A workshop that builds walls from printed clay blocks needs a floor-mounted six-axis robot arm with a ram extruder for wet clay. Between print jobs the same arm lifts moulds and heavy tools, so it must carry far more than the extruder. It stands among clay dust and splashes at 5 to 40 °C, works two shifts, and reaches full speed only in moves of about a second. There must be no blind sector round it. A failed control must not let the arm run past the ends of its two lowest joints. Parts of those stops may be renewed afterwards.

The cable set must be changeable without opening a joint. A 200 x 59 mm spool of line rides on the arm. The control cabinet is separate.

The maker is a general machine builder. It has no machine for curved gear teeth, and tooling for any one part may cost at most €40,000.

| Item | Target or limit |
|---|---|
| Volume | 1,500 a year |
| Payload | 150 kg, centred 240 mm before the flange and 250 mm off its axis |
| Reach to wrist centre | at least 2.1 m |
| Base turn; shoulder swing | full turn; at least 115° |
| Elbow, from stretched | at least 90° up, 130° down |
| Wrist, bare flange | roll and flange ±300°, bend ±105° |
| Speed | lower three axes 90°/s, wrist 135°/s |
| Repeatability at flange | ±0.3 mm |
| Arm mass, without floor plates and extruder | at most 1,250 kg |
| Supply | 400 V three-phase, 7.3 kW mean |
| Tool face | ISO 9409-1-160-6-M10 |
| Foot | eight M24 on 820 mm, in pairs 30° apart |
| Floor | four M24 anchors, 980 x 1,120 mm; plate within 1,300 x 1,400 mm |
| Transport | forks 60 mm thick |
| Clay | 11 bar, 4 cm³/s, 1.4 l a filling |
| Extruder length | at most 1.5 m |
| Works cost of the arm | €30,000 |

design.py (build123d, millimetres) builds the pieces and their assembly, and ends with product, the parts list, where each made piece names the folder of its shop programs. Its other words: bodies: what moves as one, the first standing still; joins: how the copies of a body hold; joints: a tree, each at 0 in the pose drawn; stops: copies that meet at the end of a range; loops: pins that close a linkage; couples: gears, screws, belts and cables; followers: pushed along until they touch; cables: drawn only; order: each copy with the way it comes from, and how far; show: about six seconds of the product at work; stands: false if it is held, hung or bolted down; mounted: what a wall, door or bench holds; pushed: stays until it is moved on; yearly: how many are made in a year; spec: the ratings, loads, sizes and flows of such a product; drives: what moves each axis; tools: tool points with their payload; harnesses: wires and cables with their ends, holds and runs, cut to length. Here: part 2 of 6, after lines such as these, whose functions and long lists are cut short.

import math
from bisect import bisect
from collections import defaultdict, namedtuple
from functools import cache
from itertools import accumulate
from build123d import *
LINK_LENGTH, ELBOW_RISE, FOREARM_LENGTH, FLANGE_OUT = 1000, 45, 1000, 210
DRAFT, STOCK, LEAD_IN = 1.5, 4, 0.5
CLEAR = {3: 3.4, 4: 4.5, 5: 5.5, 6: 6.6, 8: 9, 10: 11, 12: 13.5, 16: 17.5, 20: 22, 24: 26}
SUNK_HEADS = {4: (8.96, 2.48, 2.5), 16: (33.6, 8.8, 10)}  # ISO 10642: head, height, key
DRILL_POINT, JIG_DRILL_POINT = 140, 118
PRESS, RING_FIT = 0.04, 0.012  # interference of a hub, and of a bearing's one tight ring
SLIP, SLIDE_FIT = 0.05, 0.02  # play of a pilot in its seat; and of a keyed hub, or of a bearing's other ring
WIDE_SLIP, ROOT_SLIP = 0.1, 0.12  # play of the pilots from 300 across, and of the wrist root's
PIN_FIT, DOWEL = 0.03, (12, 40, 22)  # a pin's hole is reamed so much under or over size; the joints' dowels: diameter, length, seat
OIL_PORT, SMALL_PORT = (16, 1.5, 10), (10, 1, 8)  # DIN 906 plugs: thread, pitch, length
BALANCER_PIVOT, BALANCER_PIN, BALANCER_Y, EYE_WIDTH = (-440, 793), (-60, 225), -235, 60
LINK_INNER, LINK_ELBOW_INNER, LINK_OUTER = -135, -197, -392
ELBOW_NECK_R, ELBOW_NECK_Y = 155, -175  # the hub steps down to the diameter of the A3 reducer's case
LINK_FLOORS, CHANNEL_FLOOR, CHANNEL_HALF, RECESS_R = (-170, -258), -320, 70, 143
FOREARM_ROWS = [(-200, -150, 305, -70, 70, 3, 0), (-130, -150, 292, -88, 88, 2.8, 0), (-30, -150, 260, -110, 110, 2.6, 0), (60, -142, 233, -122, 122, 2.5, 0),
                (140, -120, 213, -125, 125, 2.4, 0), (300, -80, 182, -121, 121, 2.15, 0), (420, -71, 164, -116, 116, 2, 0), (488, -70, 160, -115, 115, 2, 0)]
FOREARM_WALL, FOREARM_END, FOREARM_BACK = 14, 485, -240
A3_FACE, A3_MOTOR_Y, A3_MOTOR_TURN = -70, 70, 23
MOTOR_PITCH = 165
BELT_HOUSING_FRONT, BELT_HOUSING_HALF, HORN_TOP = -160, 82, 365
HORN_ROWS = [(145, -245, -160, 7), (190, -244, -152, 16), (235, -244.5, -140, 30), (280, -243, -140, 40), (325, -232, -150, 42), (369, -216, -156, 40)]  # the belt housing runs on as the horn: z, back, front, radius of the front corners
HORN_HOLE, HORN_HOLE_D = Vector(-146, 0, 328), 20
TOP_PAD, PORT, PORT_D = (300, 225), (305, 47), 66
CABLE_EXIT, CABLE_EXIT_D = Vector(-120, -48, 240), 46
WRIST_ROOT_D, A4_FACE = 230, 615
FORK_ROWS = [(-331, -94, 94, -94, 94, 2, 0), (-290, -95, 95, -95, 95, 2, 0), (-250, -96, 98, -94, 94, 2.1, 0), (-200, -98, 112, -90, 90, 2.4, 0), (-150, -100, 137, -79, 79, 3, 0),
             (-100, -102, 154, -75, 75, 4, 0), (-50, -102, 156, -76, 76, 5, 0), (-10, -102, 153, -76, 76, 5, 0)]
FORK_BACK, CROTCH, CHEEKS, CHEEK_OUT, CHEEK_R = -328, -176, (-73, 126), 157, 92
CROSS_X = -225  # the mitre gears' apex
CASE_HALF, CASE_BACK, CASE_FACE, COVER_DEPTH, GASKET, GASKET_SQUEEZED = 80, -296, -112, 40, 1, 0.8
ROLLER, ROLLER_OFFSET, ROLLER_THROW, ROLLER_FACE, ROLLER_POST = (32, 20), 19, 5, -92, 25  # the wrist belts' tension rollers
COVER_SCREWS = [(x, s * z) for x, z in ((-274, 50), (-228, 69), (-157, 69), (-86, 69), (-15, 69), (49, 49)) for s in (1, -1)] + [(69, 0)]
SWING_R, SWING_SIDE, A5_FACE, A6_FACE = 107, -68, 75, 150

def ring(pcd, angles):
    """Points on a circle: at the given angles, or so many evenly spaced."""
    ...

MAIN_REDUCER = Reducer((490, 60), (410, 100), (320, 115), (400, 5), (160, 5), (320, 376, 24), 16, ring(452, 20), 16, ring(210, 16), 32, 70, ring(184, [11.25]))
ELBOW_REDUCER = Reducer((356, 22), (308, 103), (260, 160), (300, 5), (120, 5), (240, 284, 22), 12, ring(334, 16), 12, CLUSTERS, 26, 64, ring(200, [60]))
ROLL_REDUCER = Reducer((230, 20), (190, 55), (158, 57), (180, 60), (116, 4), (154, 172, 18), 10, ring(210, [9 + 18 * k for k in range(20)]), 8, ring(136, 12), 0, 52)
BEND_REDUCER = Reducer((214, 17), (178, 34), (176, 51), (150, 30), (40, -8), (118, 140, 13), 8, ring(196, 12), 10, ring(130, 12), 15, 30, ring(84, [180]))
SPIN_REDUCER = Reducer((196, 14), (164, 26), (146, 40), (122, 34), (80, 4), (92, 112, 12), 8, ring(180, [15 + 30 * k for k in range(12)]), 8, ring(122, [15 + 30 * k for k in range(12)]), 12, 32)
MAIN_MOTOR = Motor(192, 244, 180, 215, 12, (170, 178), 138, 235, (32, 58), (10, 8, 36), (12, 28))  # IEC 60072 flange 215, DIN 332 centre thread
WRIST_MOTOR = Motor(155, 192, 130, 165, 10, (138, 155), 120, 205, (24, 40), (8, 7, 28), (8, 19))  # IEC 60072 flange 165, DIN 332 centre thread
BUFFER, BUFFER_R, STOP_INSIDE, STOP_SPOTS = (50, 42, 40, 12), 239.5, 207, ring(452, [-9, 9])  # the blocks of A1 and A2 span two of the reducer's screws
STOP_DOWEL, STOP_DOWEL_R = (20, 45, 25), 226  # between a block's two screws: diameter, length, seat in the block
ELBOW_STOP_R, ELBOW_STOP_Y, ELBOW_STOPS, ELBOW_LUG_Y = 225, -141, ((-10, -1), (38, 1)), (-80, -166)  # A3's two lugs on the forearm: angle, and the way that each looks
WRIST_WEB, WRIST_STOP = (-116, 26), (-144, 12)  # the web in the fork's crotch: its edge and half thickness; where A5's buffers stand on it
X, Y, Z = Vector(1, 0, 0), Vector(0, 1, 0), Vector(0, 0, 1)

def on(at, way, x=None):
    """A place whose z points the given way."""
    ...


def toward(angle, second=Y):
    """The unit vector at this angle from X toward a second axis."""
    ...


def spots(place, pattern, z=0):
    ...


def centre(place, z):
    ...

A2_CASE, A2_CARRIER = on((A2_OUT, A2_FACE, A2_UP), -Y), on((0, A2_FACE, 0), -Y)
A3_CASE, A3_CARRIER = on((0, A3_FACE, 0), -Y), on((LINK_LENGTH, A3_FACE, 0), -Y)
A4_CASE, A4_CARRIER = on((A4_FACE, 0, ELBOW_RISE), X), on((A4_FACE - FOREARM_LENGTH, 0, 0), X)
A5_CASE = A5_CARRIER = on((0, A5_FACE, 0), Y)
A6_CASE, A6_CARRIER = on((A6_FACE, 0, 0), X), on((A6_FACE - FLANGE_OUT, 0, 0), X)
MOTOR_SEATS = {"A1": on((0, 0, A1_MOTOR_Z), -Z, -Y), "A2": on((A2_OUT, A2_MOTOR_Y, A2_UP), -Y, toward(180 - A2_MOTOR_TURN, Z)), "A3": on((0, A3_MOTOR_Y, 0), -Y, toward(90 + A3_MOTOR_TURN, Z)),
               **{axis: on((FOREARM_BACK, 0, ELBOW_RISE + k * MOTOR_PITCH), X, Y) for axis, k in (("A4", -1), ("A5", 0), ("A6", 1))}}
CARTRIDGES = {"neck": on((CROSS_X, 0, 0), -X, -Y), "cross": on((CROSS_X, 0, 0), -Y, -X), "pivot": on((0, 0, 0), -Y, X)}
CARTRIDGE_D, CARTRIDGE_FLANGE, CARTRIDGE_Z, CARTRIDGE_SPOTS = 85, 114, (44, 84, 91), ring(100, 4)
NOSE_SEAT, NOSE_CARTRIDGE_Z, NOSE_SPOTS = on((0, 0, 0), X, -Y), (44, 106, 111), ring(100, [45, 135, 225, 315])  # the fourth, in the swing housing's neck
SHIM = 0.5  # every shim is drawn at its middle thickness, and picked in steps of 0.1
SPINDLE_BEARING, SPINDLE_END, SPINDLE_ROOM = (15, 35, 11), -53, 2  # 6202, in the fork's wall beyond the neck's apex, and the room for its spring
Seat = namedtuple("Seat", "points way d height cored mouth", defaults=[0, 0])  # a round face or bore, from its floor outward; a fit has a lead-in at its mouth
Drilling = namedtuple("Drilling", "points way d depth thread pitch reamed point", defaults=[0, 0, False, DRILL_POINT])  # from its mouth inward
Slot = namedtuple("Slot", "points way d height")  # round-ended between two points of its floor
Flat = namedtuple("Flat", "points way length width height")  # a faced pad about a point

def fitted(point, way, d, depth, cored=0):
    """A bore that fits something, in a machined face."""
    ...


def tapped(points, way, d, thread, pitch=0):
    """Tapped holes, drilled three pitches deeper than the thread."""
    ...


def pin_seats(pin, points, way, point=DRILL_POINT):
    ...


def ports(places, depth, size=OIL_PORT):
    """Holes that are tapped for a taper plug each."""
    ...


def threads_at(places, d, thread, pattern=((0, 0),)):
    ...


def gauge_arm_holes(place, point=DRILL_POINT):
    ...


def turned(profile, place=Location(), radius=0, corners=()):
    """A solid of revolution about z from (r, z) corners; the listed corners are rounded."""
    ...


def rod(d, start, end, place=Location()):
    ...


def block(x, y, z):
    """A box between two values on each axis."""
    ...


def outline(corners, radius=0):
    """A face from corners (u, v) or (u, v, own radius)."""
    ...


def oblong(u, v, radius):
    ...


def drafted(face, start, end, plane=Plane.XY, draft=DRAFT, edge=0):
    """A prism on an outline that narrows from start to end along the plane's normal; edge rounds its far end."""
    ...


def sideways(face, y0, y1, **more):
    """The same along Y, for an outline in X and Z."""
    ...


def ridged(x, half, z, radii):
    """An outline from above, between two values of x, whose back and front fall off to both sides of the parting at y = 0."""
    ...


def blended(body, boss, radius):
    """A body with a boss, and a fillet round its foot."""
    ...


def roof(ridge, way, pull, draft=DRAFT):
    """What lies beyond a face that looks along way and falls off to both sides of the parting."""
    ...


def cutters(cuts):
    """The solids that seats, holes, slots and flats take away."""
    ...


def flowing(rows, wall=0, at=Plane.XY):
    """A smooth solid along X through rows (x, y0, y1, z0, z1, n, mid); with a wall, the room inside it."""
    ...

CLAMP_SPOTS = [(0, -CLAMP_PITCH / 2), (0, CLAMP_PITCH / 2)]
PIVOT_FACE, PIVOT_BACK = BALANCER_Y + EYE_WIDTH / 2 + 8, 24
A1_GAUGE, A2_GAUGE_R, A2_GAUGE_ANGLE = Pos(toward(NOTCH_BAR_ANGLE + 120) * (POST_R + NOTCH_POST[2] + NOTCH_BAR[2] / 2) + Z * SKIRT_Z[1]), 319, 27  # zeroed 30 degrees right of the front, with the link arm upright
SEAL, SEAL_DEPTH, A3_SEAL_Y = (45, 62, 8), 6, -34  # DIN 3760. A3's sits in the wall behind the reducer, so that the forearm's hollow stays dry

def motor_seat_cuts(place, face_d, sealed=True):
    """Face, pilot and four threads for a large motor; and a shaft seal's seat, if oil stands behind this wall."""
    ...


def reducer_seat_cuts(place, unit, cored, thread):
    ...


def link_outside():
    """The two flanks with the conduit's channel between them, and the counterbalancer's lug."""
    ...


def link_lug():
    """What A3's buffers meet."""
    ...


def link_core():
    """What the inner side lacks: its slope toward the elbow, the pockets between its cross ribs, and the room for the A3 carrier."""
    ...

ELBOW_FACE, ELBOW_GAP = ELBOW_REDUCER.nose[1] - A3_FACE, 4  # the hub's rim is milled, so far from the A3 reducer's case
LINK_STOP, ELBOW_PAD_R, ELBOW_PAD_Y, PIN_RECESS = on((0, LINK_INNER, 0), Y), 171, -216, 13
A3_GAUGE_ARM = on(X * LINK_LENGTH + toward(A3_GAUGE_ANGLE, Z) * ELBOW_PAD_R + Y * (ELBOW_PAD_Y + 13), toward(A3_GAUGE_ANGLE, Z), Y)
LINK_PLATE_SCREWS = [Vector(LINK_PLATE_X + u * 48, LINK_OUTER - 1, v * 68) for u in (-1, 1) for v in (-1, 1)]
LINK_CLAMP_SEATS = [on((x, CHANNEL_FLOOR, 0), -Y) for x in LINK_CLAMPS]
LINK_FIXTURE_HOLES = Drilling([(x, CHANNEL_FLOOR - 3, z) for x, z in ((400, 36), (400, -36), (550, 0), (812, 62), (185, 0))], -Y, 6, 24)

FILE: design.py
LINK_CUTS = [
    Flat([(60, LINK_INNER, 55)], Y, 520, 480, STOCK + 1),
    fitted((0, LINK_INNER - 6, 0), Y, MAIN_REDUCER.spigot[0], 6),
    *threads_at([LINK_STOP], 16, 34, STOP_SPOTS),
    Drilling([(STOP_DOWEL_R, LINK_INNER, 0)], Y, STOP_DOWEL[0] + PIN_FIT, STOP_DOWEL[1] - STOP_DOWEL[2] + 2, reamed=True, point=JIG_DRILL_POINT),
    Slot(spots(A3_GAUGE_ARM, [(-14, v) for v in (-28, 28)], 11), Y, 22, ELBOW_NECK_Y - ELBOW_PAD_Y + 2),
    *gauge_arm_holes(A3_GAUGE_ARM, JIG_DRILL_POINT),
    Drilling([toward(A2_GAUGE_ANGLE, Z) * A2_GAUGE_R + Y * LINK_INNER], Y, 6, 0.5, point=JIG_DRILL_POINT),  # A2's notch is the drill's cone
    Seat([centre(A3_CARRIER, ELBOW_REDUCER.body[1] + ELBOW_GAP)], Y, 2 * ELBOW_PAD_R + 14, STOCK + 2, 280),
    Seat([(LINK_LENGTH, -ELBOW_FACE, 0)], Y, ELBOW_REDUCER.nose[0] + 6, 4),
    fitted((LINK_LENGTH, -ELBOW_FACE - 6, 0), Y, ELBOW_REDUCER.spigot[0], 6),
    pin_seats(DOWEL, [p for place, unit in ((A2_CARRIER, MAIN_REDUCER), (A3_CARRIER, ELBOW_REDUCER)) for p in spots(place, unit.dowel, unit.nose[1])], Y, JIG_DRILL_POINT),
    *[Seat([(x, floor, 0)], -Y, 244, 4, 114) for x, floor in zip((0, LINK_LENGTH), LINK_FLOORS)],
    Drilling(spots(A2_CARRIER, MAIN_REDUCER.out_spots, MAIN_REDUCER.nose[1]), Y, CLEAR[16], 40),
    Drilling(spots(A3_CARRIER, ELBOW_REDUCER.out_spots, ELBOW_REDUCER.nose[1]), Y, CLEAR[12], 33),
    Seat([(BALANCER_PIN[0], PIVOT_FACE, BALANCER_PIN[1])], -Y, 84, 4),
    Seat([(BALANCER_PIN[0], LINK_INNER - PIN_RECESS, BALANCER_PIN[1])], Y, 68, PIN_RECESS),
    fitted((BALANCER_PIN[0], PIVOT_FACE + 50, BALANCER_PIN[1]), -Y, 45, 50),
    Seat([seat.position for seat in LINK_CLAMP_SEATS], -Y, 96, 3),
    tapped([p for seat in LINK_CLAMP_SEATS for p in spots(seat, CLAMP_SPOTS)], -Y, 6, 19),
    Seat(LINK_PLATE_SCREWS, -Y, 42, 3),
    tapped(LINK_PLATE_SCREWS, -Y, 10, 23),
]


def make_link_arm():
    with BuildPart() as link:
        add([link_outside(), link_lug()])
        add(link_core(), mode=Mode.SUBTRACT)
        add(cutters([LINK_FIXTURE_HOLES, *LINK_CUTS]), mode=Mode.SUBTRACT)
    return link.part


# ================================================================ forearm
SHAFT_LINE = on((0, 0, ELBOW_RISE), X)
WRIST_MOTOR_SEATS = [MOTOR_SEATS[axis] for axis in ("A4", "A5", "A6")]
ROOT_SPOTS, ROOT_DOWEL, ROOT_PILOT, ROOT_FLANGE = ring(148, [15 + 30 * k for k in range(12)]), ring(148, [0]), (190, 5), 20
SHAFT_BEARING, SHAFT_BEARING_X = (45, 68, 12), -122  # 61909
RETAINER_X, RETAINER_SPOTS, RETAINER_ROOM = (-173, -168), ring(98, 4), 120  # the flange of that bearing's retainer, screwed on through the middle motor's opening
# A buffer stands on each lug's drafted face.
ELBOW_BUFFERS = [on(toward(a, Z) * ELBOW_STOP_R + Y * ELBOW_LUG_Y[0], toward(a + 90 * s, Z), -Y) * Rot(0, DRAFT, 0) * Pos(ELBOW_LUG_Y[0] - ELBOW_STOP_Y, 0) for a, s in ELBOW_STOPS]
BELT_WINDOWS, BELT_WINDOW_D = [on((-201, 2 - BELT_HOUSING_HALF, ELBOW_RISE + s * 115), -Y) for s in (1, -1)], 40  # to guide, pluck and look at the belts
MOTOR_SPOTS, MOTOR_SCREWS = ring(WRIST_MOTOR.pcd, [45, 135, 225, 315]), {"A4": 8, "A5": 10, "A6": 8}  # on M8 a motor slides 1.9 each way, to tension its belt


def motor_outline(width, corner):
    with BuildSketch() as square:
        Rectangle(width, width)
        Circle(corner / 2, mode=Mode.INTERSECT)
    return square.face()


@cache
def forearm_outside():
    belt_housing = outline([(x, z, radius) for z, radius, xs in ((ELBOW_RISE - MOTOR_PITCH - 86, 16, HORN_ROWS[0][1:3]), (HORN_ROWS[0][0] + 30, 16, HORN_ROWS[0][2:0:-1])) for x in xs])
    housing = joined([sideways(belt_housing, 0, side * BELT_HOUSING_HALF, edge=7) for side in (1, -1)], [block((-300, 0), (-100, 100), (HORN_ROWS[0][0], HORN_TOP))])
    horn = Solid.make_loft([ridged((back, front), BELT_HOUSING_HALF, z, (7, radius)).wire() for z, back, front, radius in HORN_ROWS])
    pad = Solid.extrude(ridged((TOP_PAD[0] - 30, TOP_PAD[0] + 30), 70, TOP_PAD[1] + 5, (12, 12)), -Z * 110)
    recess = outline([(s * u, s * v) for s in (1, -1) for u, v in ((104, -80), (104, 80), (80, 104), (-80, 104))], 14)
    seat = MOTOR_SEATS["A3"]
    with BuildPart() as arm:
        add(blended(flowing(FOREARM_ROWS, at=Plane.XZ), pad, 16))
        add(joined([housing, horn], [roof(Z * (HORN_TOP + STOCK - 0.5), Z, Y, 1.1)]))
        add(sideways(oblong((CABLE_HOOK.X - 8, CABLE_HOOK.X + 8), (CABLE_HOOK.Z - 14, CABLE_HOOK.Z + 3), 2), 0, CABLE_HOOK.Y - 9))
        add(turned([(0, -22), (160, -22), (183, 0), (180, STOCK - A3_FACE), (0, STOCK - A3_FACE)], on((0, 0, 0), -Y)))
        add(turned([(0, -3), (142, -3), (146, STOCK), (186, STOCK), (194, 90), (0, 90)], A3_CASE), mode=Mode.SUBTRACT)
        add(drafted(recess, -70, 3, Plane(seat)), mode=Mode.SUBTRACT)
        add([turned([(0, 4), (98, 4), (97, -STOCK), (0, -STOCK)], seat), *[turned([(0, 4), (16, 4), (15, -STOCK), (0, -STOCK)], seat * Pos(*p)) for p in ring(MAIN_MOTOR.pcd, [45, 135, 225, 315])]])
        add(turned([(0, -123), (42, -123), (47, 0), (42, 123), (0, 123)], on((PORT[0], 0, PORT[1]), Y)))
        add(sideways(oblong((130, 250), (28, 76), 6), 0, 127))  # the name plate's pad
        add([sideways(oblong((384, 412), (28, 112), 12), 0, -120, edge=4), sideways(oblong((296, 322), (-48, 20), 8), 0, -112, edge=4)])  # pads beside the port
        add(sideways(oblong((-176, -148), (186, 232), 8), 0, -94, edge=5))
        # A3's two lugs, whose outer flanks fall back to clear the spool, and the rib that braces one against the other
        add([sideways(outline([(-29, 0), (28, 0), (20, -34 * s), (-29, -34 * s)], 5).moved(Rot(0, 0, a) * Pos(ELBOW_STOP_R, 0)), *ELBOW_LUG_Y) for a, s in ELBOW_STOPS])
        add(sideways(oblong((ELBOW_STOP_R - 22, ELBOW_STOP_R), (-75, 75), 0).moved(Rot(0, 0, sum(a for a, _ in ELBOW_STOPS) / 2)), ELBOW_LUG_Y[0], ELBOW_LUG_Y[1] + 4))
        add(sideways(oblong((CABLE_EXIT.X - 33, CABLE_EXIT.X + 33), (CABLE_EXIT.Z - 42, CABLE_EXIT.Z), 12), 0, CABLE_EXIT.Y - 31, edge=8))
    return arm.part


@cache
def forearm_core():
    """The long room, the belt chamber and the openings that carry them"""
    with BuildPart() as core:
        add(flowing(FOREARM_ROWS, FOREARM_WALL, Plane.XZ))
        add(block((BELT_HOUSING_FRONT + 2, FOREARM_END - 34), (-200, 200), (-300, 400)), mode=Mode.INTERSECT)
        add(turned([(0, -20), (100, -20), (150, -30), (194, -30), (216, 90), (0, 90)], A3_CASE), mode=Mode.SUBTRACT)
        add(turned([(0, -5), (40, -5), (42, 17), (0, 17)], on(Y * A3_SEAL_Y, -Y)), mode=Mode.SUBTRACT)
        add(drafted(oblong((-122, 122), (-122, 122), 50), -70, 22, Plane(MOTOR_SEATS["A3"])), mode=Mode.SUBTRACT)
        add(turned([(0, -170), (62, -170), (58, -100), (0, -100)], SHAFT_LINE), mode=Mode.SUBTRACT)
        add([block((-33, 33), (-60, 0), (-30, 90)).moved(Pos(CABLE_EXIT)), rod(65, -30, 90, Pos(CABLE_EXIT))], mode=Mode.SUBTRACT)
        with Locations((309, -77, -14), (398, -84, 81)):  # it hollows the two pads beside the port
            Sphere(20)
        chamber = oblong((FOREARM_BACK + 15, BELT_HOUSING_FRONT - 12), (ELBOW_RISE - MOTOR_PITCH - 62, ELBOW_RISE + MOTOR_PITCH + 62), 8)
        add([sideways(chamber, 0, 47, edge=5), sideways(chamber, 0, -47, edge=5)])
        horn_room = outline([(-223, 250), (-166, 250), (-168, HORN_HOLE.Z + 2), (-214, HORN_HOLE.Z + 2)], 8)
        add(joined([sideways(horn_room, 0, y, edge=5) for y in (-50, 50)], [rod(HORN_HOLE_D + 12, -100, 0, on(HORN_HOLE, X))]))
        add([rod(100, -45, 30, seat) for seat in WRIST_MOTOR_SEATS])
        add(rod(RETAINER_ROOM, FOREARM_BACK - 45, RETAINER_X[1] - 3, SHAFT_LINE))
        add(turned([(0, -190), (41, -190), (41, SHAFT_BEARING_X - 2), (27, SHAFT_BEARING_X - 1), (27, 300), (55, 400), (55, FOREARM_END + 60), (0, FOREARM_END + 60)], SHAFT_LINE))
        add([rod(50, -50, 40, A3_CASE), rod(50, -40, 30, MOTOR_SEATS["A3"]), rod(PORT_D - 8, -150, 150, on((PORT[0], 0, PORT[1]), Y))])
    return core.part


def cable_exit_core():
    return rod(CABLE_EXIT_D, -32, 70, Pos(CABLE_EXIT))


GLAND_SEAT, GLAND_SPOTS = on((PORT[0], -120, PORT[1]), -Y), ring(76, [45, 135, 225, 315])
REEL_SCREWS = [Vector(TOP_PAD[0], y, TOP_PAD[1]) for y in (-50, 50)]
ELBOW_POINT, CABLE_HOOK = Vector(-26, 0, 254), Vector(-98, -12, 286)
CABLE_EYE, CABLE_EYE_D = Vector(180, 0, 206), (66, 76)  # it keeps the harness off the wrist's shafts, and lets it be drawn through with its plugs
FOREARM_FIXTURE_HOLES = [Drilling([(x, s * half, z) for x, half, z in ((-220, 83, -194), (-185, 83, -194), (-200, 83, 288), (TOP_PAD[0] - 11, 71, 205))], Y * s, 8.5, 84) for s in (1, -1)]
RETAINER_THREADS = tapped(spots(SHAFT_LINE, RETAINER_SPOTS, RETAINER_X[1]), -X, 6, 14)
FOREARM_CUTS = [
    *reducer_seat_cuts(A3_CASE, ELBOW_REDUCER, 46, 25),
    fitted(Y * A3_SEAL_Y, -Y, SEAL[1], A3_SEAL_Y - A3_FACE - ELBOW_REDUCER.pilot[1] - 1, 46),
    Seat(spots(MOTOR_SEATS["A3"], ring(MAIN_MOTOR.pcd, [45, 135, 225, 315])), Y, 36, STOCK + 1),
    *motor_seat_cuts(MOTOR_SEATS["A3"], 200, sealed=False),
    *[cut for s in (1, -1) for cut in (Seat([(PORT[0], s * 120, PORT[1])], Y * s, 90, 4, 54), fitted((PORT[0], s * 95, PORT[1]), Y * s, PORT_D, 25, 54))],
    tapped(spots(GLAND_SEAT, GLAND_SPOTS), -Y, 4, 10),
    Flat([(FOREARM_BACK, 0, ELBOW_RISE)], -X, 530, 180, STOCK + 2.5),
    fitted(MOTOR_SEATS["A5"].position + X * 5, -X, WRIST_MOTOR.pilot, 5, 96),
    Seat([MOTOR_SEATS[axis].position + X * 5 for axis in ("A4", "A6")], -X, WRIST_MOTOR.pilot + 4, 5, 96),
    *[tapped(spots(MOTOR_SEATS[axis], MOTOR_SPOTS), -X, d, 26) for axis, d in MOTOR_SCREWS.items()],
    *[cut for place in BELT_WINDOWS for cut in (Seat([place.position], -Y, BELT_WINDOW_D + 10, 3), fitted(centre(place, -34), -Y, BELT_WINDOW_D, 34))],
    Seat([centre(SHAFT_LINE, RETAINER_X[1])], -X, RETAINER_ROOM - 4, STOCK, 78),
    Seat([(SHAFT_BEARING_X, 0, ELBOW_RISE)], -X, 80, 3, 52),
    fitted((SHAFT_BEARING_X + SHAFT_BEARING[2], 0, ELBOW_RISE), -X, SHAFT_BEARING[1] + SLIDE_FIT, SHAFT_BEARING[2], 52),
    Seat([(SHAFT_BEARING_X + SHAFT_BEARING[2] + 1, 0, ELBOW_RISE)], -X, SHAFT_BEARING[1] - 7, 1, 52),
    Seat([(FOREARM_END, 0, ELBOW_RISE)], X, WRIST_ROOT_D + 10, STOCK + 2, 106),
    fitted((FOREARM_END - ROOT_PILOT[1], 0, ELBOW_RISE), X, ROOT_PILOT[0], ROOT_PILOT[1], 106),
    tapped(spots(SHAFT_LINE, ROOT_SPOTS, FOREARM_END - ROOT_PILOT[1]), X, 10, 27),
    pin_seats(DOWEL, spots(SHAFT_LINE, ROOT_DOWEL, FOREARM_END - ROOT_PILOT[1]), X),
    *[Slot([(x - long, -s, z + 11), (x + long, -s, z + 11)], Y * s, 22, wide) for s in (1, -1)
      for x, z, long, wide in ((-186, HORN_TOP, 36, 85), (*TOP_PAD, 32, 73), (ELBOW_POINT.X, ELBOW_POINT.Z, 13, 54))],
    tapped([(-184, y, HORN_TOP) for y in (-44, 44)], Z, 12, 22),
    tapped([(-184, 0, HORN_TOP)], Z, 8, 14),
    Drilling([HORN_HOLE], X, HORN_HOLE_D, 92),
    tapped(REEL_SCREWS, Z, 10, 23),
    Slot([(CABLE_HOOK.X + s * 8, 1, CABLE_HOOK.Z + 11) for s in (1, -1)], -Y, 22, 24),
    tapped([CABLE_HOOK, CABLE_EYE], Z, 6, 20),
    tapped([ELBOW_POINT], Z, 8, 8),  # for a tool conduit's holder
    *threads_at(ELBOW_BUFFERS, 10, 15),
]


def make_forearm():
    with BuildPart() as arm:
        add(forearm_outside())
        add([forearm_core(), cable_exit_core()], mode=Mode.SUBTRACT)
        add(cutters([*FOREARM_FIXTURE_HOLES, *FOREARM_CUTS, RETAINER_THREADS]), mode=Mode.SUBTRACT)
    return arm.part


# ================================================================ wrist castings
def case_outline(inset=0):
    """The belt case and its cover, in X and Z."""
    r = CASE_HALF - inset
    with BuildSketch() as side:
        with BuildLine():
            ThreePointArc((0, -r), (r, 0), (0, r))
            Line((0, r), (CASE_BACK + 8 + inset, r))
            ThreePointArc((CASE_BACK + 8 + inset, r), (CASE_BACK + inset, 0), (CASE_BACK + 8 + inset, -r))
            Line((CASE_BACK + 8 + inset, -r), (0, -r))
        make_face()
        fillet(side.vertices().filter_by(lambda v: v.X < -100), 34 - inset)
    return side.face()


def belt_room(r):
    with BuildSketch() as room:
        with Locations((CROSS_X / 2, 0)):
            SlotCenterToCenter(-CROSS_X, 2 * r)
    return room.face()


@cache
def fork_outside():
    gap = outline([(140, CHEEKS[0] + 1), (CROTCH + 22, CHEEKS[0] + 1, 24), (CROTCH - 2, -35, 40), (CROTCH - 2, 62, 70), (-105, CHEEKS[1] - 1, 70), (140, CHEEKS[1] - 1)])
    web = oblong((CROTCH - 20, WRIST_WEB[0]), (CHEEKS[0] - 20, CHEEKS[1] + 20), 0)
    with BuildPart() as fork:
        add(flowing(FORK_ROWS))
        case = Solid.extrude(case_outline(), Z * (-CASE_FACE + 3 - 56))
        add(case.fillet(22, case.faces().sort_by(Axis.Z)[0].edges()).moved(Plane.XZ.offset(56).location))
        add(turned([(0, 110), (CHEEK_R, 110), (CHEEK_R, CHEEK_OUT + 2), (0, CHEEK_OUT + 2)], on((0, 0, 0), Y), 14, [2]) - roof(Y * (CHEEK_OUT + 1.5), Y, Z, 1.1))
        add(drafted(oblong((-280, -180), (-104, -66), 12), 0, 86, edge=3))  # the pad for a tool conduit's holder
        add([drafted(oblong((-314, -286), (-26, 26), 6), 0, A4_GAUGE_ARM.position.Z - 2), drafted(oblong((-26, 26), (130, 156), 6), 0, A5_GAUGE_ARM.position.Z - 2)])
        add([drafted(gap, s * 120, 0, draft=1.1) - drafted(web, 0, s * (WRIST_WEB[1] + 2), edge=3) for s in (1, -1)], mode=Mode.SUBTRACT)
        add([turned([(0, 118), (72, 118), (103, 133), (103, 240), (0, 240)], on((0, 0, 0), toward(s * 128, Z)), 6, [2]) for s in (1, -1)], mode=Mode.SUBTRACT)  # room for the head as its buffer gives
    return fork.part


@cache
def fork_core():
    with BuildPart() as core:
        add(sideways(belt_room(61), CASE_FACE - 40, -CARTRIDGE_Z[1] - 3))
        add([turned([(0, -6), (15, -6), (13, 2), (0, 2)], on(p, -Y)) for p in ROLLER_SCREWS], mode=Mode.SUBTRACT)
        add([rod(79, -37, 150, CARTRIDGES["neck"]), rod(80, -12, 90, CARTRIDGES["cross"]), rod(79, 50, 90, CARTRIDGES["pivot"]), rod(108, CARTRIDGE_Z[1] + 3, 150, CARTRIDGES["neck"])])
        add(Solid.extrude(outline([(-258, 0), (-195, 0), (-195, 50), (-166, 102), (-258, 70)], 10), Z * 50).moved(Pos(0, 0, -25)))  # air room over the oil
    return core.part


FORK_POINTS = [Pos(x, -85, 83) for x in (-260, -200)]
FORK_PORTS = [on((CROSS_X, y, -87), -Z) for y in (-15, 15)]  # A4 turns them down to drain the mitre gears' oil, and up to fill 0.2 l and vent
WRIST_BUFFERS = [on((*WRIST_STOP, s * WRIST_WEB[1]), Z * s) for s in (1, -1)]
A4_GAUGE_ARM, A5_GAUGE_ARM = on((-302, 0, -112), -Z, -X), on((0, 145, -106), -Z, -Y)

ROLLER_SCREWS = [Vector(CROSS_X / 2 + s * ROLLER_THROW, ROLLER_FACE, s * ROLLER_OFFSET) for s in (1, -1)]
CHEEK_SEAT = BEND_REDUCER.nose[1] + 16
SHIM_FACE = CARTRIDGE_Z[1] - SHIM
CARTRIDGE_SEAT = SHIM_FACE - CARTRIDGE_Z[0] + 1
FORK_CUTS = [
    Seat([(FORK_BACK, 0, 0)], -X, 200, 5, 104),
    fitted(centre(CARTRIDGES["neck"], SHIM_FACE), -X, ROLL_REDUCER.spigot[0], CROSS_X - FORK_BACK - SHIM_FACE, 76),
    fitted(centre(CARTRIDGES["neck"], SHIM_FACE - CARTRIDGE_SEAT), -X, CARTRIDGE_D, CARTRIDGE_SEAT, 76),
    tapped(spots(CARTRIDGES["neck"], CARTRIDGE_SPOTS, SHIM_FACE), -X, 6, 15),
    Seat([centre(CARTRIDGES["neck"], SPINDLE_END + SPINDLE_BEARING[2])], -X, SPINDLE_BEARING[1] + 11, 11),
    fitted(centre(CARTRIDGES["neck"], SPINDLE_END - SPINDLE_ROOM), -X, SPINDLE_BEARING[1] + SLIDE_FIT, SPINDLE_BEARING[2] + SPINDLE_ROOM),
    tapped(spots(A4_CARRIER, ROLL_REDUCER.out_spots, ROLL_REDUCER.nose[1]), -X, 8, 26),
    Flat([(-108, CASE_FACE, 0)], -Y, 400, 180, 5),
    tapped([(x, CASE_FACE, z) for x, z in COVER_SCREWS], -Y, 6, 14),
    Seat(ROLLER_SCREWS, -Y, 30, 3),
    tapped(ROLLER_SCREWS, -Y, 6, 11),
    *[cut for seat in (CARTRIDGES["cross"], CARTRIDGES["pivot"]) for cut in (
        Seat([centre(seat, SHIM_FACE)], -Y, CARTRIDGE_FLANGE + 2, 4, 76),
        fitted(centre(seat, SHIM_FACE - CARTRIDGE_SEAT), -Y, CARTRIDGE_D, CARTRIDGE_SEAT, 76),
        tapped(spots(seat, CARTRIDGE_SPOTS, SHIM_FACE), -Y, 6, 17))],
    *[Slot([(-100, y, -s), (110, y, -s)], Z * s, 20, CHEEK_R + 3) for s in (1, -1) for y in (CHEEKS[0] + 10, CHEEKS[1] - 10)],
    Seat([p.position for p in FORK_POINTS], Z, 26, 4),
    *ports(FORK_POINTS, 15, SMALL_PORT),
    Seat([p.position for p in FORK_PORTS], -Z, 26, 7),
    *ports(FORK_PORTS, 57),
    *[Seat([p.position], Plane(p).z_dir, BUFFER[0] + 2, 3) for p in WRIST_BUFFERS],
    *threads_at(WRIST_BUFFERS, 10, 15),
    Seat([A4_GAUGE_ARM.position, A5_GAUGE_ARM.position], -Z, 58, 3),
    *gauge_arm_holes(A4_GAUGE_ARM),
    *gauge_arm_holes(A5_GAUGE_ARM),
    Seat([(0, CHEEK_OUT - 3, 0)], Y, 64, 6),
    fitted((0, CHEEKS[1] - 4, 0), Y, BEND_REDUCER.spigot[0], CHEEK_OUT - CHEEKS[1] + 1),
    Seat(spots(A5_CARRIER, BEND_REDUCER.out_spots, CHEEK_SEAT), Y, 22, 17),
    Drilling(spots(A5_CARRIER, BEND_REDUCER.out_spots, CHEEK_SEAT), Y, CLEAR[10], 21),
    Drilling(spots(A5_CARRIER, BEND_REDUCER.dowel, CHEEK_OUT + 2 - A5_FACE), Y, DOWEL[0] - PIN_FIT, 39, reamed=True),
]


def make_wrist_fork():
    with BuildPart() as fork:
        add(fork_outside())
        add(fork_core(), mode=Mode.SUBTRACT)
        add(cutters(FORK_CUTS), mode=Mode.SUBTRACT)
    return fork.part


@cache
def swing_outside():
    with BuildPart() as swing:
        add(turned([(0, SWING_SIDE - 1), (SWING_R - 4, SWING_SIDE - 1), (SWING_R, A5_FACE + 2.5), (0, A5_FACE + 2.5)], on((0, 0, 0), Y), 16, [1]))
        add(turned([(0, 60), (67, 60), (69, A6_FACE - 29), (98, A6_FACE - 14), (98, A6_FACE + 2.5), (0, A6_FACE + 2.5)], on((0, 0, 0), X), 4, (2, 3)))
        add([drafted(oblong((A6_FACE - 16, A6_FACE + 2), (80, A6_GAUGE_ARM.position.Y + 2.5), 2), 0, s * 22) for s in (1, -1)])
    return swing.part


@cache
def swing_core():
    with BuildPart() as core:
        add(turned([(0, SWING_SIDE - 35), (46, SWING_SIDE - 35), (46, -41), (58, -41), (65, -48), (88, -48), (88, 38), (71, 46), (71, A5_FACE + 40), (0, A5_FACE + 40)], on((0, 0, 0), Y), 8, (5, 6)))
        add(turned([(0, 70), (39, 70), (39, NOSE_FACE + 3), (57, NOSE_FACE + 3), (57, A6_FACE + 40), (0, A6_FACE + 40)], on((0, 0, 0), X)))
    return core.part


SWING_BEARING, SWING_SEAL, SWING_SEAT = (85, 110, 13), (85, 100, 9), on((0, SWING_SIDE + 1, 0), Y)  # 61817; DIN 3760
SWING_PORTS = [on(way * (SWING_R - 1.5), way) for way in (-X, -Z)]  # filler, level with the axis, and drain of the oil that the last mitre pair shares with the A5 and A6 reducers
BEARING_CLAMP_T, BEARING_CLAMP_SPOTS, BEARING_PROUD = 3, ring(122, [30 + 60 * k for k in range(6)]), 0.05  # the bearing stands so far out of its seat
NOSE_FACE = NOSE_CARTRIDGE_Z[1] - SHIM
NOSE_BORE = NOSE_FACE - NOSE_CARTRIDGE_Z[0] + 1
A6_GAUGE_ARM = on((A6_FACE - 7, 102, 0), Y, X)
NOSE_THREADS = tapped(spots(NOSE_SEAT, NOSE_SPOTS, NOSE_FACE), X, 6, 14)
SWING_CUTS = [
    *reducer_seat_cuts(A5_CASE, BEND_REDUCER, 138, 21),
    *reducer_seat_cuts(A6_CASE, SPIN_REDUCER, 110, 23),
    Seat([X * NOSE_FACE], X, CARTRIDGE_FLANGE + 3, 11, 76),
    fitted(X * (NOSE_FACE - NOSE_BORE), X, CARTRIDGE_D, NOSE_BORE, 76),
    Seat([A6_GAUGE_ARM.position], Y, 52, 3),
    *gauge_arm_holes(A6_GAUGE_ARM),
    Seat([centre(SWING_SEAT, BEARING_PROUD)], -Y, 204, 5, 88),
    tapped(spots(SWING_SEAT, BEARING_CLAMP_SPOTS, BEARING_PROUD), -Y, 4, 11),
    fitted(centre(SWING_SEAT, SWING_BEARING[2]), -Y, SWING_BEARING[1] - PRESS, SWING_BEARING[2] - BEARING_PROUD, 88),
    fitted(centre(SWING_SEAT, SWING_BEARING[2] + SWING_SEAL[2] + 0.5), -Y, SWING_SEAL[1], SWING_SEAL[2] + 0.5, 88),
    *ports(SWING_PORTS, 19),
]


def make_swing_housing():
    with BuildPart() as swing:
        add(swing_outside())
        add(swing_core(), mode=Mode.SUBTRACT)
        add(cutters([*SWING_CUTS, NOSE_THREADS]), mode=Mode.SUBTRACT)
    return swing.part


@cache
def cover_outside():
    """The side cover lies on z = 0."""
    with BuildPart() as cover:
        add(drafted(case_outline(), -3, COVER_DEPTH, draft=3, edge=20))
        add(drafted(oblong((-250, -130), (-38, 38), 6), COVER_DEPTH - 2, COVER_DEPTH + 2))
        add(turned([(0, -2), (29, -2), (27, 3), (20, 3), (19, 1), (9, 1), (8, 3), (0, 3)], Pos(-92, 0, COVER_DEPTH)))
    return cover.part


def cover_core():
    return drafted(belt_room(55), -3, COVER_DEPTH - 9, draft=3, edge=8)


COVER_GRIP = 18
COVER_CUTS = [
    Flat([(-108, 0, 0)], -Z, 400, 180, 4),
    Seat(spots(Pos(0, 0, COVER_GRIP), COVER_SCREWS), Z, 13, COVER_DEPTH - COVER_GRIP + 1),
    Drilling(spots(Pos(0, 0, COVER_GRIP), COVER_SCREWS), Z, CLEAR[6], COVER_GRIP + 0.5),
]


def make_wrist_cover():
    with BuildPart() as cover:
        add(cover_outside())
        add(cover_core(), mode=Mode.SUBTRACT)
        add(cutters(COVER_CUTS), mode=Mode.SUBTRACT)
    return cover.part


# ================================================================ turned pieces: (r, z) outlines about z
def stepped(start, outer, bore=(), edge=LEAD_IN):
    """The half section of a turned piece. outer and bore list (diameter, end) or (first diameter, last diameter, end) from start upward; square outside corners get a lead-in, but for those of drilled holes."""
    def side(steps):
        ends = [start] + [step[-1] for step in steps]
        return [p for step, a, b in zip(steps, ends, ends[1:]) for p in ((step[0] / 2, a), (step[-2] / 2, b))]
    corners = list(dict.fromkeys(side(outer) + side(bore or [(0, outer[-1][-1])])[::-1]))
    corners = [p for k, p in enumerate(corners) if p[0] or corners[k - 1][0] or corners[(k + 1) % len(corners)][0]]
    profile = []
    for k, corner in enumerate(corners):
        p = Vector(corner)
        before, after = p - Vector(corners[k - 1]), Vector(corners[(k + 1) % len(corners)]) - p
        size = min(edge, before.length / 2.5, after.length / 2.5)
        square = p.X > 7 and size > 0.15 and before.normalized().cross(after.normalized()).Z > 0.999
        profile += [(q.X, q.Y) for q in ((p - before.normalized() * size, p + after.normalized() * size) if square else (p,))]
    return profile


Groove = namedtuple("Groove", "d start end inside", defaults=[False])


def round_piece(profile, cuts=(), keyways=(), grooves=()):
    """A turned piece with its holes, its keyways (width, reach from the axis, from, to) and its grooves."""
    with BuildPart() as piece:
        with BuildSketch(Plane.XZ):
            Polygon(*profile, align=None)
            for d, start, end, inside in grooves:
                add(oblong((0, d / 2) if inside else (d / 2, 2 * d), (start, end), 0), mode=Mode.SUBTRACT)
        revolve(axis=Axis.Z)
        for width, reach, start, end in keyways:
            add(block((0, reach), (-width / 2, width / 2), (start, end)), mode=Mode.SUBTRACT)
        if cuts:
            add(cutters(cuts), mode=Mode.SUBTRACT)
    return piece.part


ROOT_POINT = Vector(WRIST_ROOT_D / 2 - 6, 0, 540)
ROOT_START = FOREARM_END - ROOT_PILOT[1]
WRIST_ROOT = stepped(ROOT_START, [(ROOT_PILOT[0] - ROOT_SLIP, FOREARM_END + 0.3), (WRIST_ROOT_D, A4_FACE)], [(110, ROOT_START + ROOT_FLANGE), (ROLL_REDUCER.pilot[0], A4_FACE)], 1)
WRIST_ROOT_CUTS = [Drilling(spots(Pos(0, 0, ROOT_START), ROOT_SPOTS), -Z, CLEAR[10], ROOT_FLANGE + 0.5), tapped(spots(Pos(0, 0, A4_FACE), ROLL_REDUCER.case_spots), Z, 10, 23),
                   Seat([ROOT_POINT], X, 26, 7), tapped([ROOT_POINT], X, 8, 11), Drilling(spots(Pos(0, 0, ROOT_START), ROOT_DOWEL), -Z, DOWEL[0] + PIN_FIT, ROOT_FLANGE + 2, reamed=True)]


def make_wrist_root():
    return round_piece(WRIST_ROOT, WRIST_ROOT_CUTS)


# Tool flange to ISO 9409-1-160-6-M10.
FLANGE_T, FLANGE_SPOTS, FLANGE_DOWEL = 20, ring(160, 6), ring(160, [30])
TOOL_FLANGE = stepped(-FLANGE_T, [(200, 0)], [(SPIN_REDUCER.spigot[0], -8), (100, 0)], 1)
TOOL_FLANGE_CUTS = [Seat(spots(Pos(0, 0, -10), SPIN_REDUCER.out_spots), Z, 15, 10), Drilling(spots(Pos(0, 0, -10), SPIN_REDUCER.out_spots), Z, CLEAR[8], 10.5),
                    tapped(spots(Pos(), FLANGE_SPOTS), Z, 10, 23), Drilling(spots(Pos(), FLANGE_DOWEL), Z, 10, 22, reamed=True)]


def make_tool_flange():
    return round_piece(TOOL_FLANGE, TOOL_FLANGE_CUTS)


MITRE_BEARING, MITRE_BEARING_Z, MITRE_SEAL = (35, 72, 27), (51, 78), (35, 62, 7)  # 3207; DIN 3760
MITRE_SEAL_Z = CARTRIDGE_Z[2] - 0.5
# DIN 472 and DIN 471. A shim between each circlip and its ring holds the clip on its groove's far flank, so that the gear has no end float.
BORE_CLIP_Z, HUB_CLIP_Z = MITRE_BEARING_Z[0] - SHIM, MITRE_BEARING_Z[1] + SHIM
BORE_CLIP_GROOVE, HUB_CLIP_GROOVE = Groove(75, BORE_CLIP_Z - 2.5, BORE_CLIP_Z + 0.15, True), Groove(33, HUB_CLIP_Z - 0.1, HUB_CLIP_Z + 1.5)
CARTRIDGE_GROOVE = Groove(81.8, 77, 79.65)  # for an O-ring 80 x 2
CARTRIDGE = stepped(CARTRIDGE_Z[0], [(CARTRIDGE_D - 2, CARTRIDGE_D - SLIDE_FIT, CARTRIDGE_Z[0] + 2), (CARTRIDGE_D - SLIDE_FIT, CARTRIDGE_Z[1]), (CARTRIDGE_FLANGE, CARTRIDGE_Z[2])],
                    [(MITRE_BEARING[1] + SLIDE_FIT, MITRE_BEARING_Z[1]), (58, MITRE_SEAL_Z - MITRE_SEAL[2]), (MITRE_SEAL[1], CARTRIDGE_Z[2])])
CARTRIDGE_CUTS = [Drilling(spots(Pos(0, 0, CARTRIDGE_Z[2]), CARTRIDGE_SPOTS), Z, CLEAR[6], 7.5)]


def make_bearing_cartridge():
    return round_piece(CARTRIDGE, CARTRIDGE_CUTS, grooves=[CARTRIDGE_GROOVE, BORE_CLIP_GROOVE])


# It has no seals: the swing housing's oil passes its open bearing to the A6 reducer.
NOSE_CARTRIDGE = stepped(NOSE_CARTRIDGE_Z[0], [(CARTRIDGE_D - 2, CARTRIDGE_D - SLIDE_FIT, NOSE_CARTRIDGE_Z[0] + 2), (CARTRIDGE_D - SLIDE_FIT, NOSE_CARTRIDGE_Z[1]), (CARTRIDGE_FLANGE, NOSE_CARTRIDGE_Z[2])],
                         [(MITRE_BEARING[1] + SLIDE_FIT, MITRE_BEARING_Z[1]), (62, NOSE_CARTRIDGE_Z[2])])
NOSE_CARTRIDGE_CUTS = [Drilling(spots(Pos(), NOSE_SPOTS, NOSE_CARTRIDGE_Z[2]), Z, CLEAR[6], 5.5)]


def make_nose_cartridge():
    return round_piece(NOSE_CARTRIDGE, NOSE_CARTRIDGE_CUTS, grooves=[BORE_CLIP_GROOVE])


def make_cartridge_shim():
    """Under a cartridge's flange, it sets the large gear's distance from the apex by contact pattern and backlash"""
    return plate(Face(Wire.make_circle(CARTRIDGE_FLANGE / 2)), SHIM, [(CARTRIDGE_D + 0.5, [(0, 0)]), (CLEAR[6], CARTRIDGE_SPOTS)])


BEARING_CLAMP = stepped(0, [(136, BEARING_CLAMP_T)], [(104, BEARING_CLAMP_T)], 0)


def bearing_clamp_blank():
    return round_piece(BEARING_CLAMP)


def make_bearing_clamp():
    """It clamps the outer ring of A5's support bearing to its shoulder, also when the warm housing has lost its grip"""
    with BuildPart() as clamp:
        add(bearing_clamp_blank())
        with Locations(*spots(Pos(), BEARING_CLAMP_SPOTS, BEARING_CLAMP_T)):
            CounterSinkHole(CLEAR[4] / 2, SUNK_HEADS[4][0] / 2, counter_sink_angle=90)
    return clamp.part


LINE_RETAINER = stepped(RETAINER_X[0], [(112, RETAINER_X[1]), (SHAFT_BEARING[1] - 0.5, SHAFT_BEARING_X - 0.1)], [(61, SHAFT_BEARING_X - 0.1)])
LINE_RETAINER_CUTS = [Drilling(spots(Pos(), RETAINER_SPOTS, RETAINER_X[0]), -Z, CLEAR[6], 5.5)]


def make_line_retainer():
    """It goes in with the shaft line, and shuts the outer ring of its bearing in the forearm's seat with 0.1 of end play"""
    return round_piece(LINE_RETAINER, LINE_RETAINER_CUTS)


CENTRING_PLUG = stepped(CHEEKS[1] - 7, [(BEND_REDUCER.spigot[0] - SLIP, CHEEKS[1] + 1), (BEND_REDUCER.spigot[0] - SLIP, BEND_REDUCER.spigot[0] + 1.5 * PRESS, CHEEKS[1] + 3),
                                        (BEND_REDUCER.spigot[0] + 1.5 * PRESS, CHEEK_OUT - 3), (62, CHEEK_OUT + 3)])
PLUG_THREAD, PULL_THREAD = tapped([Z * (CHEEK_OUT + 3)], Z, 12, 22), (6, 12)  # a puller draws the plug and A5's dowel by these, and frees the swing housing


def make_centring_plug():  # centres the fork's thin cheek on the A5 carrier
    return round_piece(CENTRING_PLUG, [PLUG_THREAD])


EYE_BEARING, EYE_BEARING_Z = (40, 68, 38), 19  # SL045008
EYE_END = EYE_BEARING_Z + EYE_BEARING[2]
STUD_ROUNDS = [(45 + 1.5 * PRESS, -47, 0), (EYE_BEARING[0], EYE_BEARING_Z, EYE_END - 0.5)]  # it ends short of the bearing, so that the cap clamps the inner ring
# An M16 draws the pin's collar onto the casting with 70 kN: the joint stays shut to 890 N m, and the counterbalancer brings 720
BALANCER_STUD_CUTS = [tapped([(0, 0, STUD_ROUNDS[0][1])], -Z, 16, 38), tapped([(0, 0, STUD_ROUNDS[1][2])], Z, 12, 20)]
STUD_COLLAR, PIN_WASHER_T = (72, 7), 12
PIN_WASHER = stepped(0, [(66, PIN_WASHER_T)], [(CLEAR[16], PIN_WASHER_T - (SUNK_HEADS[16][0] - CLEAR[16]) / 2), (CLEAR[16], SUNK_HEADS[16][0], PIN_WASHER_T)])
EYE_CAP = stepped(EYE_END, [(49, EYE_END + 12), (88, EYE_END + 19)], [(CLEAR[12], EYE_END + 9), (22, EYE_END + 19)], 1)


def stud_profile(stock=0):
    (seat, start, collar), (journal, shoulder, end) = STUD_ROUNDS
    return stepped(start, [(seat + 2 * stock, collar), STUD_COLLAR, (50, shoulder), (journal + 2 * stock, end)], edge=1)


def make_balancer_pin():
    return round_piece(stud_profile(), BALANCER_STUD_CUTS)


def make_pin_washer():
    return round_piece(PIN_WASHER)


def make_eye_cap():
    return round_piece(EYE_CAP)


# ---------------------------------------------------------------- gears
def half_tooth(module, teeth, r, backlash):
    """Half the angle that an involute tooth of 20 degrees covers at radius r."""
    involute = lambda a: math.tan(a) - a
    pressure = math.radians(20)
    base = module * teeth / 2 * math.cos(pressure)
    return (math.pi / 2 - backlash / module) / teeth + involute(pressure) - involute(math.acos(min(1, base / r)))


def tooth_flanks(module, teeth, backlash, grown=0):
    """For each tooth, its two flanks as points from root to tip."""
    root, base = module * (teeth / 2 - 1.25) + grown, module * teeth / 2 * math.cos(math.radians(20))
    radii = [root, *[base] * (base > root), module * (teeth / 2 + 0.2), module * (teeth / 2 + 1) + grown]
    return [[[toward(360 * k / teeth + side * math.degrees(half_tooth(module, teeth, r, backlash))) * r for r in radii] for side in (-1, 1)] for k in range(teeth)]


def spur_outline(*sizes):
    teeth = tooth_flanks(*sizes)
    flank = lambda points: [Edge.make_three_point_arc(*points[-3:]), *([Edge.make_line(*points[:2])] if len(points) > 3 else [])]
    return Face(Wire([edge for (up, down), (onward, _) in zip(teeth, teeth[1:] + teeth[:1]) for edge in (*flank(up), Edge.make_line(up[-1], down[-1]), *flank(down), Edge.make_line(down[0], onward[0]))]))


# Every hub of the wrist that slides on has a spline, whose flanks bear under 40 MPa at the motor's peak. Its grooves are straight and milled, as the hob can't run out in the long shafts
SPLINE_ANGLES, SPLINE_GROOVE, SPLINE_FLARE, SPLINE_DEPTH = range(0, 360, 60), (4, 1.8), 6, 1.35  # a groove's width and depth; its mouth; how far the hub's ribs reach in
# The play covers 0.05 of indexing, 0.02 of milling and 0.025 of hardening on each flank. Behind the reducers it leaves A5 and A6 1.7 minutes of arc at most, and A4 0.4.
SPLINE_PLAY = 0.1  # on each flank, and on the diameter


def hub_spline(d):
    """The broach for a shaft of this diameter."""
    with BuildSketch() as broach:
        Circle((d + SPLINE_PLAY) / 2)
        with PolarLocations(d / 2, len(SPLINE_ANGLES)):
            Rectangle(2 * SPLINE_GROOVE[1], SPLINE_GROOVE[0] - 2 * SPLINE_PLAY, mode=Mode.SUBTRACT)
    return broach.face()


def splined_bore(d, start, end):
    return Solid.extrude(hub_spline(d), Z * (end - start)).moved(Pos(0, 0, start))


def spline_cuts(d, tip, end):
    """The grooves, with flared mouths at the shaft's tip."""
    width, depth = SPLINE_GROOVE
    beyond = tip + math.copysign(width, tip - end)
    return [Slot([toward(a) * (d / 2 - depth) + Z * z for z in (to, beyond)], toward(a), wide, depth) for wide, to in ((width, end), (SPLINE_FLARE, tip)) for a in SPLINE_ANGLES]


PINION_MODULE, PINION_TEETH, PINION_Z, PINION_BACKLASH = 1.5, 20, (135, 180), 0.1  # with the reducer's share, it lets the two pilots stand 0.08 apart
PINION_HUB, PINION_NECK, PINION_CONE = (4, 116), 25, 3  # the hub's cone leads the seal's lip on
PINION_SEAL = (12.2, 18, 1.5)  # under the screw's head, it keeps the oil out of the pinion's bore
# Blind keyways are slotted on the broaching machine, and the tool runs out in a groove or a cross hole.
PINION_KEYWAYS, PINION_RELIEF = [(MAIN_MOTOR.key[0], 19.3, 4, 51)], Groove(40.2, 49, 54, True)


def pinion_profile(stock=0):
    tip = PINION_MODULE * (PINION_TEETH + 2)
    return stepped(PINION_HUB[0], [(SEAL[0] + 2 * stock, PINION_HUB[1] - PINION_CONE), (SEAL[0] + 2 * stock, SEAL[0] - PINION_CONE, PINION_HUB[1]), (PINION_NECK, PINION_Z[0]), (tip, PINION_Z[0] + 0.2), (tip, PINION_Z[1])],
                   [(MAIN_MOTOR.shaft[0] + SLIDE_FIT - 2 * stock, MAIN_MOTOR.shaft[1]), (CLEAR[MAIN_MOTOR.centre[0]], PINION_Z[1])])


def make_motor_pinion():
    with BuildPart() as pinion:
        add(round_piece(pinion_profile(), keyways=PINION_KEYWAYS, grooves=[PINION_RELIEF]))
        with BuildSketch(Plane.XY.offset(PINION_Z[0])):
            Circle(PINION_MODULE * PINION_TEETH)
            add(spur_outline(PINION_MODULE, PINION_TEETH, PINION_BACKLASH, 0.02), mode=Mode.SUBTRACT)
        extrude(amount=PINION_Z[1] - PINION_Z[0], mode=Mode.SUBTRACT)
    return pinion.part


# Mitre gears, with the apex at the origin. They run in oil, and reach 11 m/s only in the fastest moves.
Mitre = namedtuple("Mitre", "teeth face front back")
MITRE_MODULE, MITRE_BACKLASH = 3, 0.1  # each tooth is so much thinner: a mesh has 0.07 modules of play
LARGE_MITRE, SMALL_MITRE = Mitre(24, 13, 30, 41), Mitre(15, 8, 20.5, 27.5)
NEST_BEARING, NEST_SEAL, PIVOT_SEAL = (25, 42, 9), (25, 35, 7), (15, 35, 7)  # 61905; DIN 3760
SHAFT_D, MIDDLE_TUBE, OUTER_TUBE = 15, (25, 4), (35, 4)
SHAFT_KEY, TUBE_KEY = (5, 5, 18, 3), (6, 4, 16, 2.3)  # width, height, length, depth in the shaft: DIN 6885-1, and a low key to DIN 6885-3 for the thin tubes
SEAT_STEP = 0.5  # a long shaft is ground so much thinner under its pressed hub, whose fit alone carries over 100 N m
# The two side gears have a hollow quill, and their pulley is keyed and pressed to its shoulder, so that no spline bears a belt's pull.
QUILL_SEAT, QUILL_BORE, QUILL_Z, QUILL_KEY = 26, 16, (89, 102.5), (5, 5, 10, 3)
QUILL_KEY_AT = Vector(QUILL_SEAT / 2 - QUILL_KEY[3], 0, QUILL_Z[0] + 1.5 + QUILL_KEY[2] / 2)
NEST_END, NEST_SEAL_END, LARGE_MITRE_END, SMALL_MITRE_END = LARGE_MITRE.front + NEST_BEARING[2] + SHIM, 47, CARTRIDGE_Z[2], 56
LARGE_MITRE_SPLINE, SMALL_MITRE_SPLINE = (MIDDLE_TUBE[0], 58, LARGE_MITRE_END), (SHAFT_D, 36, SMALL_MITRE_END)
SMALL_JOURNAL, SPINDLE_D = (NEST_BEARING[0] + RING_FIT, LARGE_MITRE.front, SMALL_MITRE_END), 16
SPINDLE_SEAT = SPINDLE_D - PRESS / 2  # the front bore of the neck's small gear takes the spindle


def hub_keyway(d, key, start, end):
    return key[0], d / 2 - key[3] + key[1] + 0.3, start, end


def spline_bore(d, end):
    """The bore that is broached, with a funnel at its mouth."""
    return [(d - 2 * SPLINE_DEPTH, end - 2), (d - 2 * SPLINE_DEPTH, d + 1, end)]


def keyseat(key, at):
    width, _, length, depth = key
    return Slot([at + Z * s * (length - width) / 2 for s in (-1, 1)], X, width, depth)


def mitre_profile(gear, stock=0, keyed=False):
    """The turned blank: face, back and toe cones, hub and bore. A keyed gear runs on as the quill or shaft that carries its pulley."""
    r, rise = MITRE_MODULE * gear.teeth / 2, MITRE_MODULE / math.sqrt(2)
    toe = 1 - gear.face / (r * math.sqrt(2))
    start = toe * (r - rise) + 0.6
    cones = [(2 * start * (r + rise) / (r - rise), 2 * (r + rise), r - rise), (2 * (r + rise), 2 * (2 * r - gear.back), gear.back)]
    recess = (2 * (2 * r * toe - start), 2 * (2 * r * toe - gear.front), gear.front)
    if gear is LARGE_MITRE:
        journal = MITRE_BEARING[0] + RING_FIT + 2 * stock
        hub = [(journal, QUILL_Z[0]), (QUILL_SEAT + 2 * stock, QUILL_Z[1])] if keyed else [(journal, LARGE_MITRE_END)]
        bore = [(QUILL_BORE, QUILL_Z[1])] if keyed else spline_bore(MIDDLE_TUBE[0], LARGE_MITRE_END)
        return stepped(start, [*cones, (52, NEST_SEAL_END - 1), (44, MITRE_BEARING_Z[0]), *hub],
                       [recess, (NEST_BEARING[1] + SLIDE_FIT - 2 * stock, NEST_END), (NEST_SEAL[1], NEST_SEAL_END), (27, LARGE_MITRE_SPLINE[1]), *bore])
    if keyed:
        hole, floor = CROSS_START_HOLE
        rounds, bore = CROSS_ROUNDS, [(hole, floor), (hole, 0, floor + hole / 2 / math.tan(math.radians(DRILL_POINT / 2))), (0, SHAFT_PULLEY_Z)]
    else:
        rounds, bore = [SMALL_JOURNAL], [(SPINDLE_SEAT - 2 * stock, SMALL_MITRE_SPLINE[1]), *spline_bore(SHAFT_D, SMALL_MITRE_END)]
    return stepped(start, [*cones, (28, LARGE_MITRE.front), *[(d + 2 * stock, end) for d, _, end in rounds]], [recess, *bore])


def mitre_flank(gear, count):
    """Points up the +y flank of the gap that lies on +x, at the heel, from the root to just over the tip."""
    r, virtual = MITRE_MODULE * gear.teeth / 2, gear.teeth * math.sqrt(2)
    points = []
    for k in range(count):
        height = MITRE_MODULE * (-1.2 + 2.3 * k / (count - 1))
        angle = (math.pi / virtual - half_tooth(MITRE_MODULE, virtual, r * math.sqrt(2) + height, MITRE_BACKLASH)) * math.sqrt(2)
        points.append(toward(math.degrees(angle)) * (r + height / math.sqrt(2)) + Z * (r - height / math.sqrt(2)))
    return points


def mitre_gear(gear, spline=None, grooves=(), key_seat=None):
    """A gear has either a splined bore or a key seat."""
    def gap(scale):
        left = [p * scale for p in mitre_flank(gear, 8)]
        right = [Vector(p.X, -p.Y, p.Z) for p in left[::-1]]
        return Wire([Edge.make_spline(left), Edge.make_line(left[-1], right[0]), Edge.make_spline(right), Edge.make_line(right[-1], left[0])])
    toe, heel = gap(0.73), gap(1.03)
    ends = [Face.make_surface_from_curves(wire.edges()[0], wire.edges()[0].mirror(Plane.XZ)) for wire in (toe, heel)]
    space = Solid(Shell([*Shell.make_loft([toe, heel], ruled=True).faces(), *ends]))
    with BuildPart() as mitre:
        add(round_piece(mitre_profile(gear, keyed=not spline), grooves=grooves))
        with PolarLocations(0, gear.teeth):
            add(space, mode=Mode.SUBTRACT)
        add(splined_bore(*spline) if spline else cutters([key_seat]), mode=Mode.SUBTRACT)
    return mitre.part


def make_large_mitre_gear():
    return mitre_gear(LARGE_MITRE, LARGE_MITRE_SPLINE, [HUB_CLIP_GROOVE])


def make_quill_mitre_gear():
    return mitre_gear(LARGE_MITRE, grooves=[HUB_CLIP_GROOVE], key_seat=keyseat(QUILL_KEY, QUILL_KEY_AT))


def make_small_mitre_gear():
    return mitre_gear(SMALL_MITRE, SMALL_MITRE_SPLINE)


# With its spindle the neck's small gear meshes between two bearings 82 apart. At rated torque the 61905 bears 455 N, for 20000 h at full speed; the peak tilts the gear by 2 minutes of arc.
SPINDLE_ROUNDS = [(SPINDLE_BEARING[0] + RING_FIT, SPINDLE_END, SPINDLE_END + SPINDLE_BEARING[2]), (SPINDLE_D, SMALL_MITRE.front, SMALL_MITRE_SPLINE[1] - 0.5)]


def spindle_profile(stock=0):
    (journal, start, shoulder), (seat, collar, end) = SPINDLE_ROUNDS
    return stepped(start, [(journal + 2 * stock, shoulder), (19, collar), (seat + 2 * stock, end)])


def make_gear_spindle():
    return round_piece(spindle_profile())


# ---------------------------------------------------------------- pulleys for 5M belts
PULLEY_TEETH, BELT_PITCH, BELT_WIDTH, BELT_BACK = 44, 5, 15, 1.2
PULLEY_R = PULLEY_TEETH * BELT_PITCH / (2 * math.pi)
PULLEY_OD, PULLEY_Z, RIM_D, RIM_SEAT = 2 * PULLEY_R - 1.14, (2, 19, 21), 74, 63
BELT_GROOVE = (2.2, 1.6, 6, 0.48)  # ISO 13050 H5M: depth, root radius, flank angle, tip radius
Pulley = namedtuple("Pulley", "profile bore keyways grooves", defaults=[(), ()])
# One pulley of each belt has two rims pressed on. The other stays open, and the belt slides onto it from the side.
TOOTHED = [(RIM_SEAT + 2 * PRESS, PULLEY_Z[0]), (PULLEY_OD, PULLEY_Z[1]), (RIM_SEAT + 2 * PRESS, PULLEY_Z[2])]


def pulley_blank(outer, bore, start=0, **more):
    return Pulley(stepped(start, outer, bore, 0.4), bore, **more)


def pressed_hub(d, key, bore, outer):
    """A pulley whose smallest bore is pressed on its shaft."""
    k = bore.index(min(bore))
    return pulley_blank([*TOOTHED, *outer], bore, keyways=[hub_keyway(d, key, bore[k - 1][1] if k else 0, bore[k][1])])


SLEEVE_BEARING, HUB_BEARING, QUILL_BEARING = (35, 55, 10), (45, 58, 7), (15, 32, 9)  # 61907, 61809, 6002
PULLEY_WEB = 7  # a motor's pulley slides over the key, and a screw draws this web onto the shaft's end
MOTOR_BORE, MOTOR_KEYWAY = WRIST_MOTOR.shaft[0] + SLIDE_FIT, (WRIST_MOTOR.key[0], 15.3)
A4_MOTOR_PULLEY = pulley_blank([(52, RIM_SEAT, PULLEY_Z[0]), TOOTHED[1], (44, 50)], [(14, 14), (CLEAR[8], 14 + PULLEY_WEB), (MOTOR_BORE, 50)], -3,
                               keyways=[(*MOTOR_KEYWAY, 25, 50)], grooves=[Groove(32, 22, 26, True)])
A6_MOTOR_PULLEY = pulley_blank([(RIM_SEAT, PULLEY_Z[0]), TOOTHED[1], (RIM_SEAT, 52, 24), (44, 30)], [(MOTOR_BORE, 30 - PULLEY_WEB), (CLEAR[8], 30)],
                               keyways=[(*MOTOR_KEYWAY, 0, 19)], grooves=[Groove(32, 18, 22, True)])
A6_SEAT, A4_SEAT, SPRING_ROOM = MIDDLE_TUBE[0] - SEAT_STEP, OUTER_TUBE[0] - SEAT_STEP, (13, 16)
A6_PULLEY = pressed_hub(A6_SEAT, TUBE_KEY, [(SLEEVE_BEARING[1] + SLIDE_FIT, SPRING_ROOM[1]), (37, 54), (A6_SEAT - PRESS, 75)], [(49, 27), (HUB_BEARING[0] + RING_FIT, 35), (44, 75)])
